# One-handed pruning shears

**Who and why**
- Gardeners, orchard workers and vine growers who prune for hours and carry the shears in a pocket.
- They want a tool that cuts living wood cleanly and can be maintained for many years.

**Goals**
- Cut green stems up to 18 mm thick in one squeeze, without crushing the part that stays on the plant. A strong hand gives 300 N at the middle of the grip.
- Open again without help after each cut. Closing the empty tool should take 10 to 30 N at the grip over the whole stroke.
- Lock shut for the pocket, with no cutting edge exposed. One thumb works the lock with less than 10 N.
- The owner can take up wear, and can part the tool for cleaning and sharpening, with common hand tools.

**Limits**
- Shut and locked: at most 260 x 60 x 20 mm.
- Mass: at most 330 g.
- Strength: no permanent bend when 300 N acts close to the ends of the handles, with the thickest stem in the jaws.

**Environment**
- Rain, sap and soil. The owner wipes and oils the tool.

**Business**
- 10,000 a year.
- Works cost: at most €18.
- Processes and suppliers are open.

# The design

**What the brief asks of the steel**

The hand's middle sits about 110 mm from the pivot. I allow 30 N m at the pivot for the cut, an estimate for 20 mm green wood. That takes 30 / 0.11 = 273 N, inside the hand's 300 N.

The strength case is harder: 300 N at 145 mm, where the palm side rounds off into the foot, gives 43.5 N m. With an 18 mm stem centred 31 mm from the pivot, the stem takes 43.5 / 0.031 = 1,400 N, and the pivot 1,400 + 300 = 1,700 N.

**Decisions on the cut**

1. **Two jaws that pass each other.** A blade closing on a flat anvil needs less accuracy, but it squeezes the stem against the anvil. A convex blade sliding past a concave hook shears it, and the hook keeps the stem from sliding out.

2. **64 degrees of opening.** This lets an 18 mm stem lie 31 mm from the pivot, for a lever ratio of 110 / 31 = 3.5. At 50 degrees the same stem would lie about 38 mm out and need a fifth more hand force. The price is a wide grip: 146 mm over the handles, measured 110 mm from the pivot.

3. **A round edge that hides.** The blade's edge is an arc of 62.5 mm radius. Shut, it lies about 0.9 mm or more inside the hook's back, so the hook covers it in the pocket.

4. **Edges that press together.** The blade's flat face rises 0.1 mm toward the hook between 15 mm from the pivot and the tip. The jaws spring by that amount, so from about mid-jaw to the tips the edges press together where they cross. The blade is ground at 18 degrees and honed at 25, which leaves a stouter edge. The hook has a 60 degree bevel and a shallow sap groove.

**Decisions on the levers**

5. **Each lever in one forging.** Flat 4.5 mm plate could be strong enough with a 9 mm wide handle, but the hand would press on a 4.5 mm edge, so it would need added grips. A forging gives a rounded handle 12 mm deep, with no grips to mould and fit. That serves the cost.

6. **Handle section.** Peg and rivet holes aside, the worst stress is 60 to 75 mm from the pivot. At 75 mm the handle is 7.6 mm wide with a section modulus of about 61 mm³, so 300 N x 70 mm / 61 mm³ = 345 MPa. The tempered steel yields at about 800 MPa. The jaws thin from 4.5 mm at the pivot to 2.6 mm at the tips to save mass.

7. **Stops in the forgings.** The feet meet on the centre line when shut, leaving 16 to 23 mm between the handles for fingertips. When open, a corner of each lever's step meets the back of the other jaw. No stop pieces are needed.

8. **Two steels.** The blade lever is O1 tool steel, hardened to about 57 HRC to hold an edge. The hook lever is 42CrMo4, tough through the handle and thread and hardened only on its shear face.

**A pivot that can be adjusted and then locked**

9. **Bolt screwed into the hook lever.** A peened rivet is cheaper, but the owner cannot take up wear. A plain bolt clamping both levers changes the blade's play whenever its nut is tightened. Here the bolt is screwed in until the blade has no shake, and the nut then locks it against the hook lever alone. The 9 mm journal ends 0.8 mm short of the hook lever, leaving room to take up wear.

10. **M7 thread.** The load crosses the shear face through a 6.35 mm neck, at 1,700 / 31.7 = 54 MPa in shear. Bending at the first engaged thread is 1,700 N x 2.85 mm / 18.9 mm³ = 256 MPa. M6 would raise that to about 455 MPa, before the nut's preload.

**Opening by itself**

11. **Double volute spring on two pegs.** The peg seats go from 61 mm apart to 29 mm, and their faces tilt by 64 degrees to each other. A plain coil 75 mm long and 14 mm across would tend to buckle out. The volute's turns slide into one another and guide themselves. It is a stock part, which serves the cost.

**Staying shut in the pocket**

12. **Latch across the handle ends.** Shut, the spring gives 46 N x 34.5 mm = 1.6 N m. At the ends the latch holds only 11 N; a catch 20 mm from the pivot would hold 80 N, and its play would let the jaws open further. With the longer spring that the closing force requires, the two loads become about 21 N and 150 N.

13. **A leaf spring on a two-flat heel.** The leaf holds the latch at either end of its 56 degree swing. The flats are 60 degrees apart, so the leaf still presses the latch home when it stops. The shoulders and the lug they catch are undercut by 8 degrees, so the volute spring draws the latch in.

**How each piece is made**

- **Levers:** drop forged with 5 degrees of draft and the parting plane on the shear face, then milled, drilled, hardened and ground. The hot bar is first bent to the lever's curve and flattened at the jaw, so that it fills the dies. At 57 HRC the blade lever's handle could snap, so after hardening it is softened by induction to about 40 HRC, from the step down, while cooled clamps keep the jaw hard. The blade's edge is forged blunt and ground after hardening.
- **Pivot bolt:** 16MnCr5 wire, extruded and headed, with a rolled thread. Head and journal are case-hardened and ground.
- **Latch:** 42CrMo4 powder, injection-moulded and sintered. Cam, spur and hole come out to size, which saves several milling set-ups and serves the cost.
- **Leaf spring:** blanked from hardened and tempered strip, then bent.
- **Bought:** volute spring, M7 nut, two 3 mm pegs, latch pin and leaf rivet.
- **Finish:** blackened steel throughout, with the levers and latch oiled. Plating would have to be kept off the ground faces.

**Order of assembly**

1. Drive a peg into each lever with a hollow punch.
2. Put the latch in its slot and drive its pin flush.
3. Slide the leaf's tip behind the heel, press its root onto the seat and drive the rivet.
4. Grease the flats and lay the hook lever on the blade lever.
5. Screw in the bolt from the back until the shake is gone.
6. Hold the bolt by its slot and tighten the nut to about 8 N m. This draws the bolt through the thread's backlash, so try the jaws and reset if needed.
7. Squeeze the volute spring and let it out onto the pegs.
8. Try the latch, and cut paper along the whole edge.

**Check against the brief**

- **18 mm stems in one squeeze:** to be tested. The estimate is 273 N, for a 20 mm stem. The longer spring called for below adds up to 27 N, which leaves nothing spare of the hand's 300 N. If the test takes more, the handles must grow; the size limit leaves 26 mm. The test must also show that the part left on the plant isn't crushed.
- **Opening without help:** to be tested with sap on the blade. The spring gives 1.6 N m shut, falling to about 0.3 N m fully open; the longer one should give 3.0 and 1.2 N m.
- **Closing force of 10 to 30 N:** missed. At 1 N/mm it is about 3 N open, 8 N halfway and 15 N shut. With the same free length, a spring stiff enough for 10 N open would need about 52 N shut, so before release the spring must be longer, not stiffer: about 115 mm free at 1 N/mm, for about 11 N open and 27 N shut. Shut, it would store 86 N x 86 mm / 2 = 3.7 J, against 1.1 J now, so the strip's thickness and turns have to be worked out afresh. Its maker must show both forces, and that it closes to 29 mm without taking a set under 86 N, nearly twice the present load; it may no longer be a stock length. The model still has the present, shorter spring.
- **Locked shut with the edge covered:** met for the blade, missed for the hook. The latch holds the handle ends, and the hook covers the blade's edge by about 0.9 mm or more. But about the last 6 mm of the hook's own edge stand clear of the blade's back, which must be widened there.
- **Latch under 10 N:** to be tested. The estimate is 4 N oiled and 6 N dry, with the handles squeezed so that the lug is free.
- **Owner's adjustment and dismantling:** met, with an 11 mm spanner and a screwdriver.
- **Size shut and locked:** met, at about 234 x 50 x 18 mm of 260 x 60 x 20 mm.
- **Mass:** met, at 295 g of 330 g.
- **300 N on the handle ends:** met by calculation except at the peg and rivet holes, whose edge stress must still be worked out. The handles see about 345 MPa of 800 MPa. In the bolt, the nut's 8 N m adds about 5,700 N / 28.9 mm² = 197 MPa to the 256 MPa; with the twist that is about 480 MPa, and the hardened core yields at about 600 MPa.
- **Rain, sap and soil:** not shown; the oiled pivot and latch need a trial with wet grit.
- **Many years of use:** not shown. Each full cut bends the bolt at about 187 MPa, so its thread's fatigue life must be worked out.
- **10,000 a year:** the forging dies, the latch mould and the stock parts suit this number.
- **€18 works cost:** not costed. One-piece levers, the moulded latch and the stock parts serve it. Forging preforms and softening the blade lever's handle after hardening still need prices.

Weak spots that I accept, except the first:

- The open grip is wide for small hands, which must hold nearer the pivot. At 80 mm the cut takes 30 / 0.08 = 375 N, over the hand's 300 N. This stays open: the buyer must say whether small hands need their own size.
- A latch left across with the handles open meets the other foot and must be flicked back.
- A dry latch may need the thumb for its last few degrees.
- M7 is a less common nut size.
- The black finish resists rust only while it is oiled.

design.py (build123d, millimetres) builds the pieces and their assembly, and ends with product, the parts list, where each made piece names the folder of its shop programs. Its other words: bodies: what moves as one, the first standing still; joins: how the copies of a body hold; joints: a tree, each at 0 in the pose drawn; after: joints that move first; holds_by: the pair that keeps a setting, or hand, or load; flexible: thin and springy; stops: copies that meet at the end of a range; springs: their two ends; order: each copy with the way it comes from, and how far; show: about six seconds of the product at work; stands: false if it is held, hung or bolted down; bends: pressed aside as the other moves; yearly: how many are made in a year; spec: the ratings, loads, sizes and flows of such a product.

FILE: design.py
"""Forged bypass secateurs with a double volute spring and an end latch."""
from math import atan, cos, degrees, radians, sin, tan

from build123d import *


# Levers. Both are drawn shut, about the pivot: the jaw toward +y and above the shear face z = 0, the handle on +x.
OPENING = 64
DRAFT, STOCK = 5, 1.2  # of the forgings
HALF, FLAT, TIP = 6, 4.5, 2.6  # half the handle's depth; thickness at the pivot and at the tips
FULL_FROM, FLAT_FROM, FLAT_TO, TIP_AT = -56, -14, 10, 82  # where the thickness changes
CUSP, STEP, STEP_CHAMFER = Vector(0.5, -22), Vector(11.2, -8.6), 1  # the half lap ends in a step from one to the other
STOP = Vector(-STEP.X, STEP.Y).rotate(Axis.Z, -OPENING)  # here the other lever's step meets the back of the open jaw
LEAN = 2.4
INNER = Pos(8.2, -44.5) * Rot(Z=LEAN)  # the handle's inner face
INNER_END = (INNER * Pos(Y=-85)).position

# An outline is a list of runs from corner to corner, clockwise. A row is x, y and how far the edge is rounded in.
BACK = [(STEP.X, STEP.Y, 0.6), (14.7, -14.5, 1.2), (19.8, -21.6, 2.2), (23.4, -28, 3.2), (24.7, -35.5, 4.4), (23.3, -43, 4.4),
        (20.1, -49.5, 4.4), (17.8, -55.5, 4.4), (17.1, -63, 4.4), (17.1, -75, 4.4), (17.3, -95, 4.4), (17.6, -118, 4.4)]
HANDLE = [[(18, -139, 3.4), (16.4, -143, 2), (12, -146.6, 0.6), (6, -149, 0.1)],  # foot
          [(-STOCK, -150, 0)],
          [(-STOCK, -142.6, 0), (5, -141.3, 0), (9.5, -138.6, 0), (11.4, -134.5, 0)],
          [(INNER_END.X, INNER_END.Y, 0)],
          [(INNER.position.X, INNER.position.Y, 0), (12.4, -40.3, 0), (14.3, -34.5, 0), (13.3, -28.8, 0), (9.3, -24.7, 0), (4.5, -22.6, 0)],  # scallop
          [(CUSP.X, CUSP.Y, 0)]]
HOOK = [[(-10, -8.9, 1.6), (-10.8, -2, 1.4), (STOP.X, STOP.Y, 1), (-15.9, 19.2, 1), (-16.8, 31.2, 1), (-15.1, 45.5, 1),
         (-10.5, 58.2, 1), (-3.6, 69.2, 0.8), (5.7, 78.9, 0.3)],
        [(9.3, 80.6, 0)],
        [(11.3, 79, 0), (3.9, 65.1, 0), (-0.5, 52.6, 0), (-2.5, 38.6, 0), (-1, 26.4, 0), (4, 16.7, 0)],  # forged blunt
        [(11.6, 11.8, 0), (9.5, 5, 0.2), (9.2, -1.5, 0.4), *BACK], *HANDLE]
HOOK_EDGE = Spline((12.4, 10.9), (3.6, 16.3), (-1.6, 26.2), (-3.1, 38.6), (-1.1, 52.7), (3.3, 65.3), (11.2, 79.5))
HOOK_BEVEL = 60
SAP_GROOVE, SAP_W, SAP_DEPTH = ThreePointArc((-4.5, 19), (-8.6, 38), (-5.2, 58)), 6, 0.4  # in the hook's shear face
EDGE_CENTRE, EDGE_R = Vector(-46.6, 29.8), 62.5  # shut, the edge lies wholly behind the hook
BLADE_EDGE = CenterArc(EDGE_CENTRE, EDGE_R, -18, 74)
BLADE_BEVEL, EDGE_BEVEL, EDGE_LAND = 18, 25, 0.3  # the underside is ground down to a land, which is honed to a stouter edge
SET, SET_FROM = 0.1, 15  # the blade's face rises toward the hook, so that the jaws spring and press where the edges cross
SET_ANGLE = degrees(atan(SET / (TIP_AT - SET_FROM)))
SET_FACE = Rot(X=-SET_ANGLE) * Pos(Z=SET_FROM * sin(radians(SET_ANGLE)))
BLUNT_EDGE = [EDGE_CENTRE + Vector(EDGE_R + 0.8, 0).rotate(Axis.Z, angle) for angle in range(40, -9, -12)]
BLADE = [[(-10, -8.9, 0.6), (-10.8, -2, 0.6), (STOP.X, STOP.Y, 0.6)],
         [(-16.8, 14.5, 0.6), (-12.6, 37.2, 0.6), (-9.5, 58.4, 0.4)],
         [(-7.2, 78.9, 0), *[(p.X, p.Y, 0) for p in BLUNT_EDGE]],
         [(13.3, 10.8, 0), (10.4, 3.5, 0.2), (9.6, -3, 0.4), *BACK], *HANDLE]

# Pivot. The bolt is screwed into the hook lever until the blade has no shake, and the nut is tightened on the hook to lock it.
THREAD, PITCH, RUN_OUT = 7, 1, 6.35  # M7
NUT_AF, NUT_H, NUT_TURN, NUT_SINK = 11, 5.5, 8, 0.3  # DIN 934
NUT_TOP, BOLT_POINT, BOLT_DOME = FLAT + NUT_H, 0.6, 0.4
JOURNAL, JOURNAL_PLAY, END_PLAY = 9, 0.04, 0.01
SHOULDER, THREAD_FROM, THREAD_SINK = -0.8, 0.4, 8  # the journal ends short of the hook, which leaves room to take up wear
HEAD_D, HEAD_H, HEAD_RIM, HEAD_FILLET, BORE_SINK = 15, 3.2, 1.4, 0.5, 10.2
DRIVER_W, DRIVER_DEPTH = 1.6, 1.5  # slot for a screwdriver

# Volute spring, a spring maker's stock part for pruners: a V of strip, rolled up. It is drawn as fitted, squeezed and bowed.
SPRING_FREE = 75
STRIP_T, STRIP_W = 0.3, 9.5
TURNS, DEAD, COIL_R, CORE_R = 8, 0.75, 7.6, 2.4  # radii to the middle of the strip
BAND, LEAD, BOW = 12.6, 3.5, 27  # width of the strip's outer end; advance in a turn; tilt of the ends
SEAT, SPRING_Y = Vector(14.3, -34.5), -29.2
PEG_D, PEG_L, PEG_IN = 3, 12, 6  # ISO 8741 grooved pin, driven into a drilled hole

# Latch, drawn about its pin with the paddle toward -y. Shut, the paddle's shoulders lie behind the lug of the other foot.
PIN_AT = Vector(5.3, -144.8)
PIN_D, LATCH_HOLE = 2.5, 2.7  # ISO 8745 grooved pin, tight in the cheek and smooth where the latch turns
LATCH_OPEN, LATCH_SWING = 12, 56
SHANK_T, SHANK_W, LATCH_R, SLOT_W = 2.8, 2.6, 0.5, 3
GROOVE_W = 5  # in the lug
CAM, CAM_R, CAM_ANGLE = 3, 0.2, 60  # the heel's two flats; further apart than the swing, so that the leaf presses the latch home
HORN = 3.9  # the second flat runs on so far; swung past home, it lays the leaf on the slot's floor and stops
SPUR, SPUR_T = Vector(6.3, -2.1), 1.2  # open, the spur lies under the end of the slot's floor
REACH, CATCH_PLAY, UNDERCUT, NOTCH_R = 11, 0.5, 8, 1.5
CATCH = Pos(Y=-REACH) * Rot(Z=-UNDERCUT)  # shoulders and lug are undercut, so that the volute spring draws the latch in
NOTCH = [(4, CATCH_PLAY), (-2.3, CATCH_PLAY), (-3.2, -6), (4, -6)]  # about the shoulders of the shut latch
PADDLE = [(0, 2.8, 10), (3.5, 3.4, 10), (7, 3, 8.6), (9.5, 2, 5), (10.5, 1.2, 2.4)]  # past the shoulders, thick, wide
HEEL = Pos(PIN_AT) * Rot(Z=LEAN)  # square to the leaf
LATCH_PLACE = Pos(PIN_AT) * Rot(Z=-LATCH_OPEN)
KEEPER = Rot(Y=180) * LATCH_PLACE * Rot(Z=-LATCH_SWING)  # the shut latch, as the blade lever sees it

# Leaf spring, drawn along +x from its rivet. Its root lies on a ground seat, and its tip behind the latch's heel.
RIVET_AT, DOME_D, DOME_H = 61, 4.4, 1.7  # ISO 8746 grooved pin with a round head
RIVET_D, RIVET_L, RIVET_HOLE, RIVET_DEPTH = 2.5, 5, 2.6, 4.1  # its hole is blind, so the handle's back stays whole
LEAF_T, LEAF_TAIL, LEAF_KNEE, LEAF_BEND, LEAF_R = 1.2, 6, 16, 18, 12
LEAF_W, LEAF_TIP_W, LEAF_TIP_L, LEAF_CORNER = 6.5, 2.6, 11, 2
LEAF_FREE = 4  # degrees that the knee is bent further than it sits
SEAT_DEPTH, SEAT_FROM, SEAT_TO = 0.3, -LEAF_TAIL - 0.5, LEAF_KNEE + 2
LEAF_LIFT = 0.6  # from the leaf's tip to the slot's floor
FLOOR = CAM + LEAF_T + LEAF_LIFT
LEAF_PLACE = INNER * Plane((SEAT_DEPTH, -RIVET_AT), x_dir=(0, -1, 0), z_dir=(-1, 0, 0)).location
PIN_ON_LEAF = (LEAF_PLACE.inverse() * Pos(PIN_AT)).position
LEAF_TIP, LEAF_RISE = PIN_ON_LEAF.X + 1.7, PIN_ON_LEAF.Z - CAM - LEAF_T
LEAF_SIDE = [(-LEAF_TAIL, -LEAF_W / 2), (LEAF_KNEE, -LEAF_W / 2), (LEAF_TIP - LEAF_TIP_L, -LEAF_TIP_W / 2), (LEAF_TIP, -LEAF_TIP_W / 2)]


def inset(before, row, after, by):
    """A row of an outline, moved inward; corners are mitred."""
    a, b, c = (Vector(p[:2]) for p in (before, row, after))
    m, n = ((q - p).normalized().rotate(Axis.Z, -90) for p, q in ((a, b), (b, c)))
    return b + (m + n) * (by / (1 + m.dot(n)))


def forged_half(runs):
    """What one die forms: the outline, drafted and rounded over, and thinned toward the jaw."""
    rows = [row for run in runs for row in run]
    turns = [radians(angle) for angle in (0, 20, 40, 58, 75)]
    with BuildPart() as half:
        for turn in turns:
            z, share = HALF * sin(turn) / sin(turns[-1]), (1 - cos(turn)) / (1 - cos(turns[-1]))
            points = [inset(a, b, c, z * tan(radians(DRAFT)) + b[2] * share) for a, b, c in zip(rows[-1:] + rows, rows, rows[1:] + rows)]
            points.append(points[0])
            with BuildSketch(Plane.XY.offset(z)):
                with BuildLine():
                    for run in runs:
                        Spline(points[:len(run) + 1])
                        points = points[len(run):]
                make_face()
        loft()
        with BuildSketch(Plane.YZ):
            Polygon((FULL_FROM, HALF + 0.1), (FLAT_FROM, FLAT), (FLAT_TO, FLAT), (TIP_AT, TIP), (TIP_AT, HALF + 0.1), align=None)
        extrude(amount=30, both=True, mode=Mode.SUBTRACT)
    return half.part


def step_ends():
    """The line of the step, run on past the lever at both ends."""
    along = (STEP - CUSP).normalized()
    return CUSP - along * 3, STEP + along * 6


def half_lap(stock=0, draft=0):
    """The room under the jaw, up to the step."""
    shift = (STEP - CUSP).normalized().rotate(Axis.Z, 90) * (stock + HALF * tan(radians(draft)))
    a, b = (end + shift for end in step_ends())
    with BuildPart() as lap:
        with BuildSketch(Plane.XY.offset(-stock)):
            Polygon(a, b, (25, b.Y), (25, 90), (-25, 90), (-25, a.Y), align=None)
        extrude(amount=HALF + 1, dir=(0, 0, -1), taper=-draft)
    return lap.part


def bevel(edge, angle):
    """What is taken off along an edge that has the metal on its left."""
    slope = tan(radians(angle))
    with BuildPart() as wedge:
        with BuildSketch(Plane(edge @ 0, x_dir=(edge % 0).rotate(Axis.Z, 90), z_dir=edge % 0)):
            Polygon((-2, -2 * slope), (HALF / slope, HALF), (-2, HALF), align=None)
        sweep(path=edge)
    return wedge.part


def lever(outline, lap, bevels):
    """What the two levers have in common."""
    half = forged_half(outline)
    step_chamfer = Pos(Z=FLAT - STEP_CHAMFER) * bevel(Line(*step_ends()[::-1]), 45)
    with BuildPart() as body:
        add([half, half.mirror(Plane.XY)])
        for cut in (lap, step_chamfer.mirror(Plane.XY), *bevels):
            add(cut, mode=Mode.SUBTRACT)
        with Locations((0, PIN_AT.Y)):  # the feet meet on x = 0, as the closing stop
            Box(2 * STOCK, 16, 3 * HALF, align=(Align.MAX, Align.CENTER, Align.CENTER), mode=Mode.SUBTRACT)
        with Locations(Pos(SEAT) * Rot(Y=-90)):  # hole for the peg
            Hole(PEG_D / 2, PEG_IN + 0.6)
    return body.part


def make_hook_lever():
    body = lever(HOOK, half_lap(), [bevel(HOOK_EDGE, HOOK_BEVEL)])
    with BuildPart() as hook:
        add(body)
        with Locations(Rot(X=180)):  # tapped for the bolt
            CounterSinkHole(THREAD / 2, THREAD_SINK / 2, HALF, 90)
        with BuildSketch():
            SlotArc(SAP_GROOVE, SAP_W)
        extrude(amount=SAP_DEPTH, mode=Mode.SUBTRACT)
        with BuildSketch(Plane(HEEL)):  # slot for the latch; its floor ends in a face for the spur
            Polygon((FLOOR, 10), (-8, 10), (-8, -8), (10, -8), (10, SPUR.Y), (FLOOR, SPUR.Y), align=None)
        extrude(amount=SLOT_W / 2, both=True, mode=Mode.SUBTRACT)
        with Locations(PIN_AT):
            Hole(PIN_D / 2)
        with Locations(LEAF_PLACE):  # the leaf's seat, and the hole for its rivet
            with Locations((SEAT_FROM, 0)):
                Box(SEAT_TO - SEAT_FROM, 2 * HALF, 1, align=(Align.MIN, Align.CENTER, Align.MIN), mode=Mode.SUBTRACT)
            Hole(RIVET_D / 2, RIVET_DEPTH)
    return hook.part


def make_blade_lever():
    bevels = [SET_FACE * Pos(Z=land) * bevel(BLADE_EDGE, angle) for land, angle in ((EDGE_LAND, BLADE_BEVEL), (0, EDGE_BEVEL))]
    body = lever(BLADE, split(half_lap(), Plane(SET_FACE), Keep.BOTTOM), bevels)
    with BuildPart() as blade:
        add(body)
        with Locations((0, 0, FLAT)):
            CounterSinkHole(JOURNAL / 2, BORE_SINK / 2, FLAT, 90)
        with BuildSketch(Plane(KEEPER)):  # groove whose floor stops the latch's shank
            with Locations((-SHANK_W / 2, -REACH)):
                Rectangle(10, 20, align=(Align.MIN, Align.CENTER))
        extrude(amount=GROOVE_W / 2, both=True, mode=Mode.SUBTRACT)
        with BuildSketch(Plane(KEEPER * CATCH)):  # notch behind the lug
            with BuildLine():
                FilletPolyline(NOTCH, radius=NOTCH_R, close=True)
            make_face()
        extrude(amount=HALF + 1, both=True, mode=Mode.SUBTRACT)
    return blade.part


def make_pivot_bolt():
    """The shear face is z = 0."""
    under, journal = -FLAT - END_PLAY, (JOURNAL - JOURNAL_PLAY) / 2
    rim, end = (HEAD_D / 2, under - HEAD_RIM), (THREAD / 2 - BOLT_POINT, NUT_TOP - BOLT_DOME)
    with BuildPart() as bolt:
        with BuildSketch(Plane.XZ):
            with BuildLine():
                Polyline(rim, (HEAD_D / 2, under), (journal, under), (journal, SHOULDER), (RUN_OUT / 2, SHOULDER), (RUN_OUT / 2, THREAD_FROM - 0.3),
                         (THREAD / 2, THREAD_FROM), (THREAD / 2, NUT_TOP - BOLT_DOME - BOLT_POINT), end)
                TangentArc((0, NUT_TOP), end, tangent=(1, 0))
                Line((0, NUT_TOP), (0, under - HEAD_H))
                TangentArc((0, under - HEAD_H), rim, tangent=(1, 0))
            make_face()
            fillet(vertices().sort_by_distance((journal, under, 0))[0], HEAD_FILLET)
        revolve()
        with Locations((0, 0, under - HEAD_H)):
            Box(HEAD_D, DRIVER_W, 2 * DRIVER_DEPTH, mode=Mode.SUBTRACT)
    return bolt.part


def make_nut():
    with BuildPart() as nut:
        with BuildSketch(Plane.XZ):
            Polygon((THREAD / 2, 0), (NUT_AF / 2, 0), (NUT_AF / 2 + 1, 0.6), (NUT_AF / 2 + 1, NUT_H - 0.7), (NUT_AF / 2 - 0.2, NUT_H),
                    (THREAD / 2 + NUT_SINK, NUT_H), (THREAD / 2, NUT_H - NUT_SINK), align=None)
        revolve()
        with BuildSketch():
            RegularPolygon(NUT_AF / 2, 6, major_radius=False)
        extrude(amount=NUT_H, mode=Mode.INTERSECT)
    return nut.part


def volute_places(steps=24):
    """Places along the middle of one leg, from the band to the core: x lies across the strip, and z points into the coil."""
    axis = Pos(X=BAND / 2 - STRIP_W / 2)
    for i in range(TURNS * steps + 1):
        turn = i / steps
        yield axis * Rot(X=-360 * turn) * Pos(Z=(COIL_R - CORE_R) * turn / TURNS - COIL_R)
        axis = axis * Pos(X=LEAD / steps * (turn < TURNS - DEAD)) * Rot(Z=BOW / (TURNS - 2) / steps * (1 <= turn < TURNS - 1))


def make_volute_spring():
    places = list(volute_places())
    half_turn = len(places) // (2 * TURNS)
    with BuildPart() as spring:
        for first in range(0, len(places) - 1, half_turn):
            for place in places[first:first + half_turn + 1]:
                with BuildSketch(Plane(place * Rot(X=90))):
                    Rectangle(STRIP_W, STRIP_T)
            loft()
        split(bisect_by=Plane.YZ)
        mirror(about=Plane.YZ)
    return spring.part


def grooved_pin(diameter, length):
    with BuildPart() as pin:  # the three grooves are left off
        Cylinder(diameter / 2, length, align=(Align.CENTER, Align.CENTER, Align.MIN))
        chamfer(pin.edges().filter_by(GeomType.CIRCLE), diameter / 10)
    return pin.part


def make_spring_peg():
    return grooved_pin(PEG_D, PEG_L)


def make_latch():
    def heel(turn, out, along):
        return Vector(out, along).rotate(Axis.Z, LATCH_OPEN + LEAN + turn)

    cam = [heel(0, CAM, SPUR.Y), heel(0, CAM, CAM * tan(radians(CAM_ANGLE / 2)))]
    back = [(SHANK_W / 2, -REACH - 1), (SHANK_W / 2 + 0.5, -5.2), heel(0, SPUR.X, SPUR.Y - SPUR_T), heel(0, SPUR.X, SPUR.Y)]
    front = [heel(CAM_ANGLE, CAM, HORN), (-CAM, 1.2), (-CAM, -1.5), (-SHANK_W / 2, -4.5), (-SHANK_W / 2, -REACH - 1)]
    with BuildPart() as latch:
        with BuildSketch() as outline:
            Polygon(*back, *cam, *front, align=None)
            for corners, radius in ((cam, CAM_R), (back + front, LATCH_R)):
                fillet([outline.vertices().sort_by_distance(corner)[0] for corner in corners], radius)
            Circle(LATCH_HOLE / 2, mode=Mode.SUBTRACT)
        extrude(amount=SHANK_T / 2, both=True)
        for past, thick, wide in PADDLE:
            edge = thick / 2 - wide / 2 * tan(radians(DRAFT + 1))
            with BuildSketch(Plane((Pos(Y=-REACH - past) if past else CATCH) * Rot(X=90))):
                Polygon((thick / 2, 0), (edge, wide / 2), (-edge, wide / 2), (-thick / 2, 0), (-edge, -wide / 2), (edge, -wide / 2), align=None)
        loft()
    return latch.part


def make_latch_pin():
    return grooved_pin(PIN_D, 2 * HALF)


def make_leaf_spring():
    run = LEAF_RISE / tan(radians(LEAF_BEND))
    with BuildPart() as leaf:
        with BuildSketch(Plane.XZ.shift_origin((0, 0, LEAF_T / 2))):
            with BuildLine():
                FilletPolyline((-LEAF_TAIL, 0), (LEAF_KNEE, 0), (LEAF_KNEE + run, LEAF_RISE), (LEAF_TIP, LEAF_RISE), radius=LEAF_R + LEAF_T / 2)
            trace(line_width=LEAF_T)
        extrude(amount=LEAF_W, both=True)
        with BuildSketch() as plan:
            Polygon(*LEAF_SIDE, *[(x, -y) for x, y in LEAF_SIDE[::-1]], align=None)
            fillet(plan.vertices().group_by(Axis.X)[0], LEAF_CORNER)
            Circle(RIVET_HOLE / 2, mode=Mode.SUBTRACT)
        extrude(amount=2 * LEAF_RISE, mode=Mode.INTERSECT)
    return leaf.part


def make_leaf_rivet():
    """The head bears on z = 0. The three grooves are left off"""
    top, rim = (0, DOME_H), (DOME_D / 2, 0)
    with BuildPart() as rivet:
        with BuildSketch(Plane.XZ):
            with BuildLine():
                Polyline(top, (0, -RIVET_L), (RIVET_D / 2 - 0.2, -RIVET_L), (RIVET_D / 2, 0.6 - RIVET_L), (RIVET_D / 2, 0), rim)
                TangentArc(top, rim, tangent=(1, 0))
            make_face()
        revolve()
    return rivet.part


def at(frame, point):
    return list((frame * Pos(point)).position)


def way(frame, direction):
    return list(Vector(at(frame, direction)) - frame.position)


MID = COIL_R + STRIP_T / 2  # the shear face, above the floor
ON_HOOK = Pos(Z=MID) * Rot(Z=OPENING / 2)
ON_BLADE = Pos(Z=MID - END_PLAY / 2) * Rot(Z=-OPENING / 2) * Rot(Y=180)

if __name__ == "__main__":
    spring_peg = make_spring_peg()
    assembly = Compound(children=[
        ON_HOOK * make_hook_lever(),  # Hook lever-1
        ON_BLADE * make_blade_lever(),  # Blade lever-1
        ON_HOOK * make_pivot_bolt(),  # Pivot bolt-1
        ON_HOOK * Pos(Z=FLAT) * Rot(Z=NUT_TURN) * make_nut(),  # Nut-1
        Pos(0, SPRING_Y, MID) * make_volute_spring(),  # Volute spring-1
        *[frame * Pos(SEAT.X + PEG_IN, SEAT.Y) * Rot(Y=-90) * spring_peg for frame in (ON_HOOK, ON_BLADE)],  # Spring peg
        ON_HOOK * LATCH_PLACE * make_latch(),  # Latch-1
        ON_HOOK * Pos(PIN_AT) * Pos(Z=-HALF) * make_latch_pin(),  # Latch pin-1
        ON_HOOK * LEAF_PLACE * make_leaf_spring(),  # Leaf spring-1
        ON_HOOK * LEAF_PLACE * Pos(Z=LEAF_T) * make_leaf_rivet(),  # Leaf rivet-1
    ])

BLACK = "blackened steel"
product = {
    "name": "Forged bypass secateurs",
    "yearly": 10000,
    "pieces": {
        "Hook lever": {"folder": "hook_lever", "material": "alloy steel 42CrMo4", "finish": BLACK,
                       "threads": [{"male": False, "d": THREAD, "pitch": PITCH, "from": [0, 0, 0], "to": [0, 0, FLAT]}]},
        "Blade lever": {"folder": "blade_lever", "material": "tool steel O1", "finish": BLACK},
        "Pivot bolt": {"folder": "pivot_bolt", "material": "case-hardening steel 16MnCr5", "finish": BLACK,
                       "threads": [{"male": True, "d": THREAD, "pitch": PITCH, "from": [0, 0, THREAD_FROM], "to": [0, 0, NUT_TOP]}]},
        "Nut": {"bought": "hexagon nut DIN 934 M7", "material": "steel", "finish": BLACK,
                "threads": [{"male": False, "d": THREAD, "pitch": PITCH, "from": [0, 0, 0], "to": [0, 0, NUT_H]}]},
        "Volute spring": {"bought": f"double volute spring for pruners, 15 x {SPRING_FREE} free, about 1 N/mm", "material": "spring steel", "finish": BLACK, "flexible": True},
        "Spring peg": {"bought": f"grooved pin ISO 8741 {PEG_D} x {PEG_L}", "material": "steel", "finish": BLACK},
        "Latch": {"folder": "latch", "material": "alloy steel 42CrMo4", "finish": BLACK},
        "Latch pin": {"bought": f"grooved pin ISO 8745 {PIN_D} x {2 * HALF}", "material": "steel", "finish": BLACK},
        "Leaf spring": {"folder": "leaf_spring", "material": "spring steel", "finish": BLACK, "flexible": True},
        "Leaf rivet": {"bought": f"grooved pin with round head ISO 8746 {RIVET_D} x {RIVET_L}", "material": "steel", "finish": BLACK},
    },
    "bodies": {"hook": ["Hook lever-1"], "blade": ["Blade lever-1", "Spring peg-2"], "latch": ["Latch-1"]},
    "joins": [["Spring peg-1", "Hook lever-1", "press"], ["Spring peg-2", "Blade lever-1", "press"],
              ["Latch pin-1", "Hook lever-1", "press"], ["Leaf rivet-1", "Hook lever-1", "press"]],

    "joints": [
        # The hand moves both levers; here the hook lever stands still
        {"name": "squeeze", "type": "hinge", "on": "hook", "moves": "blade", "at": [0, 0, MID], "axis": [0, 0, 1], "range": [0, OPENING]},
        # Swung home, the latch keeps the handles shut. With the handles open its horn stops it a little past this range
        {"name": "lock", "type": "hinge", "on": "hook", "moves": "latch", "at": at(ON_HOOK, PIN_AT), "axis": [0, 0, -1], "range": [0, LATCH_SWING],
         "after": {"squeeze": OPENING}, "holds_by": ["Leaf spring-1", "Latch-1"]},
    ],

    "stops": [{"joint": "squeeze", "at": 0, "between": ["Blade lever-1", "Hook lever-1"]},
              {"joint": "squeeze", "at": OPENING, "between": ["Blade lever-1", "Hook lever-1"]},
              {"joint": "lock", "at": 0, "between": ["Latch-1", "Hook lever-1"]},
              {"joint": "lock", "at": LATCH_SWING, "between": ["Latch-1", "Blade lever-1"]}],
    # The spring slides into itself and straightens as the handles close; here it only shortens
    "springs": [{"copy": "Volute spring-1", "from": ["hook", at(ON_HOOK, SEAT)], "to": ["blade", at(ON_BLADE, SEAT)]}],
    "bends": [["Leaf spring-1", "Latch-1"]],
    "order": [
        {"group": "hook", "steps": [
            {"put": ["Hook lever-1"]},
            {"put": ["Spring peg-1"], "from": way(ON_HOOK, (-1, 0, 0)), "travel": 10},
            {"put": ["Latch-1"], "from": way(ON_HOOK, (-1, -1, 0)), "travel": 15},
            {"put": ["Latch pin-1"], "from": [0, 0, 1], "travel": 16},
            # The leaf's tip goes behind the heel, and its root is then pressed down on the handle
            {"put": ["Leaf spring-1"], "from": way(ON_HOOK * INNER, (0, 1, 0)), "travel": 12},
            {"put": ["Leaf rivet-1"], "from": way(ON_HOOK * INNER, (-1, 0, 0)), "travel": 12}]},
        {"put": ["Blade lever-1"]},
        {"put": ["Spring peg-2"], "from": way(ON_BLADE, (-1, 0, 0)), "travel": 10},
        {"put": ["@hook"], "from": [0, 0, 1], "travel": 20},
        {"put": ["Pivot bolt-1"], "from": [0, 0, -1], "travel": 20},
        {"put": ["Nut-1"], "from": [0, 0, 1], "travel": 10},
        # The spring is squeezed short, and let out onto both pegs
        {"put": ["Volute spring-1"], "from": [0, 0, 1], "travel": 20},
    ],
    "show": [{"move": {"squeeze": OPENING}, "seconds": 1}, {"move": {"squeeze": 0}, "seconds": 0.8}, {"move": {"squeeze": OPENING}, "seconds": 1},
             {"move": {"lock": LATCH_SWING}, "seconds": 1.2}, {"move": {"lock": 0}, "seconds": 1.2}, {"move": {"squeeze": 0}, "seconds": 0.8}],
    "spec": {"work": [{"drive": "squeeze", "by": "hand", "out": "squeeze", "travel": OPENING, "newtons": 30000}],  # N mm, for 20 mm of green wood
             "loads": [{"joint": "squeeze", "newtons": 300}], "grams": 295},
    "stands": False,  # it is held in the hand
}
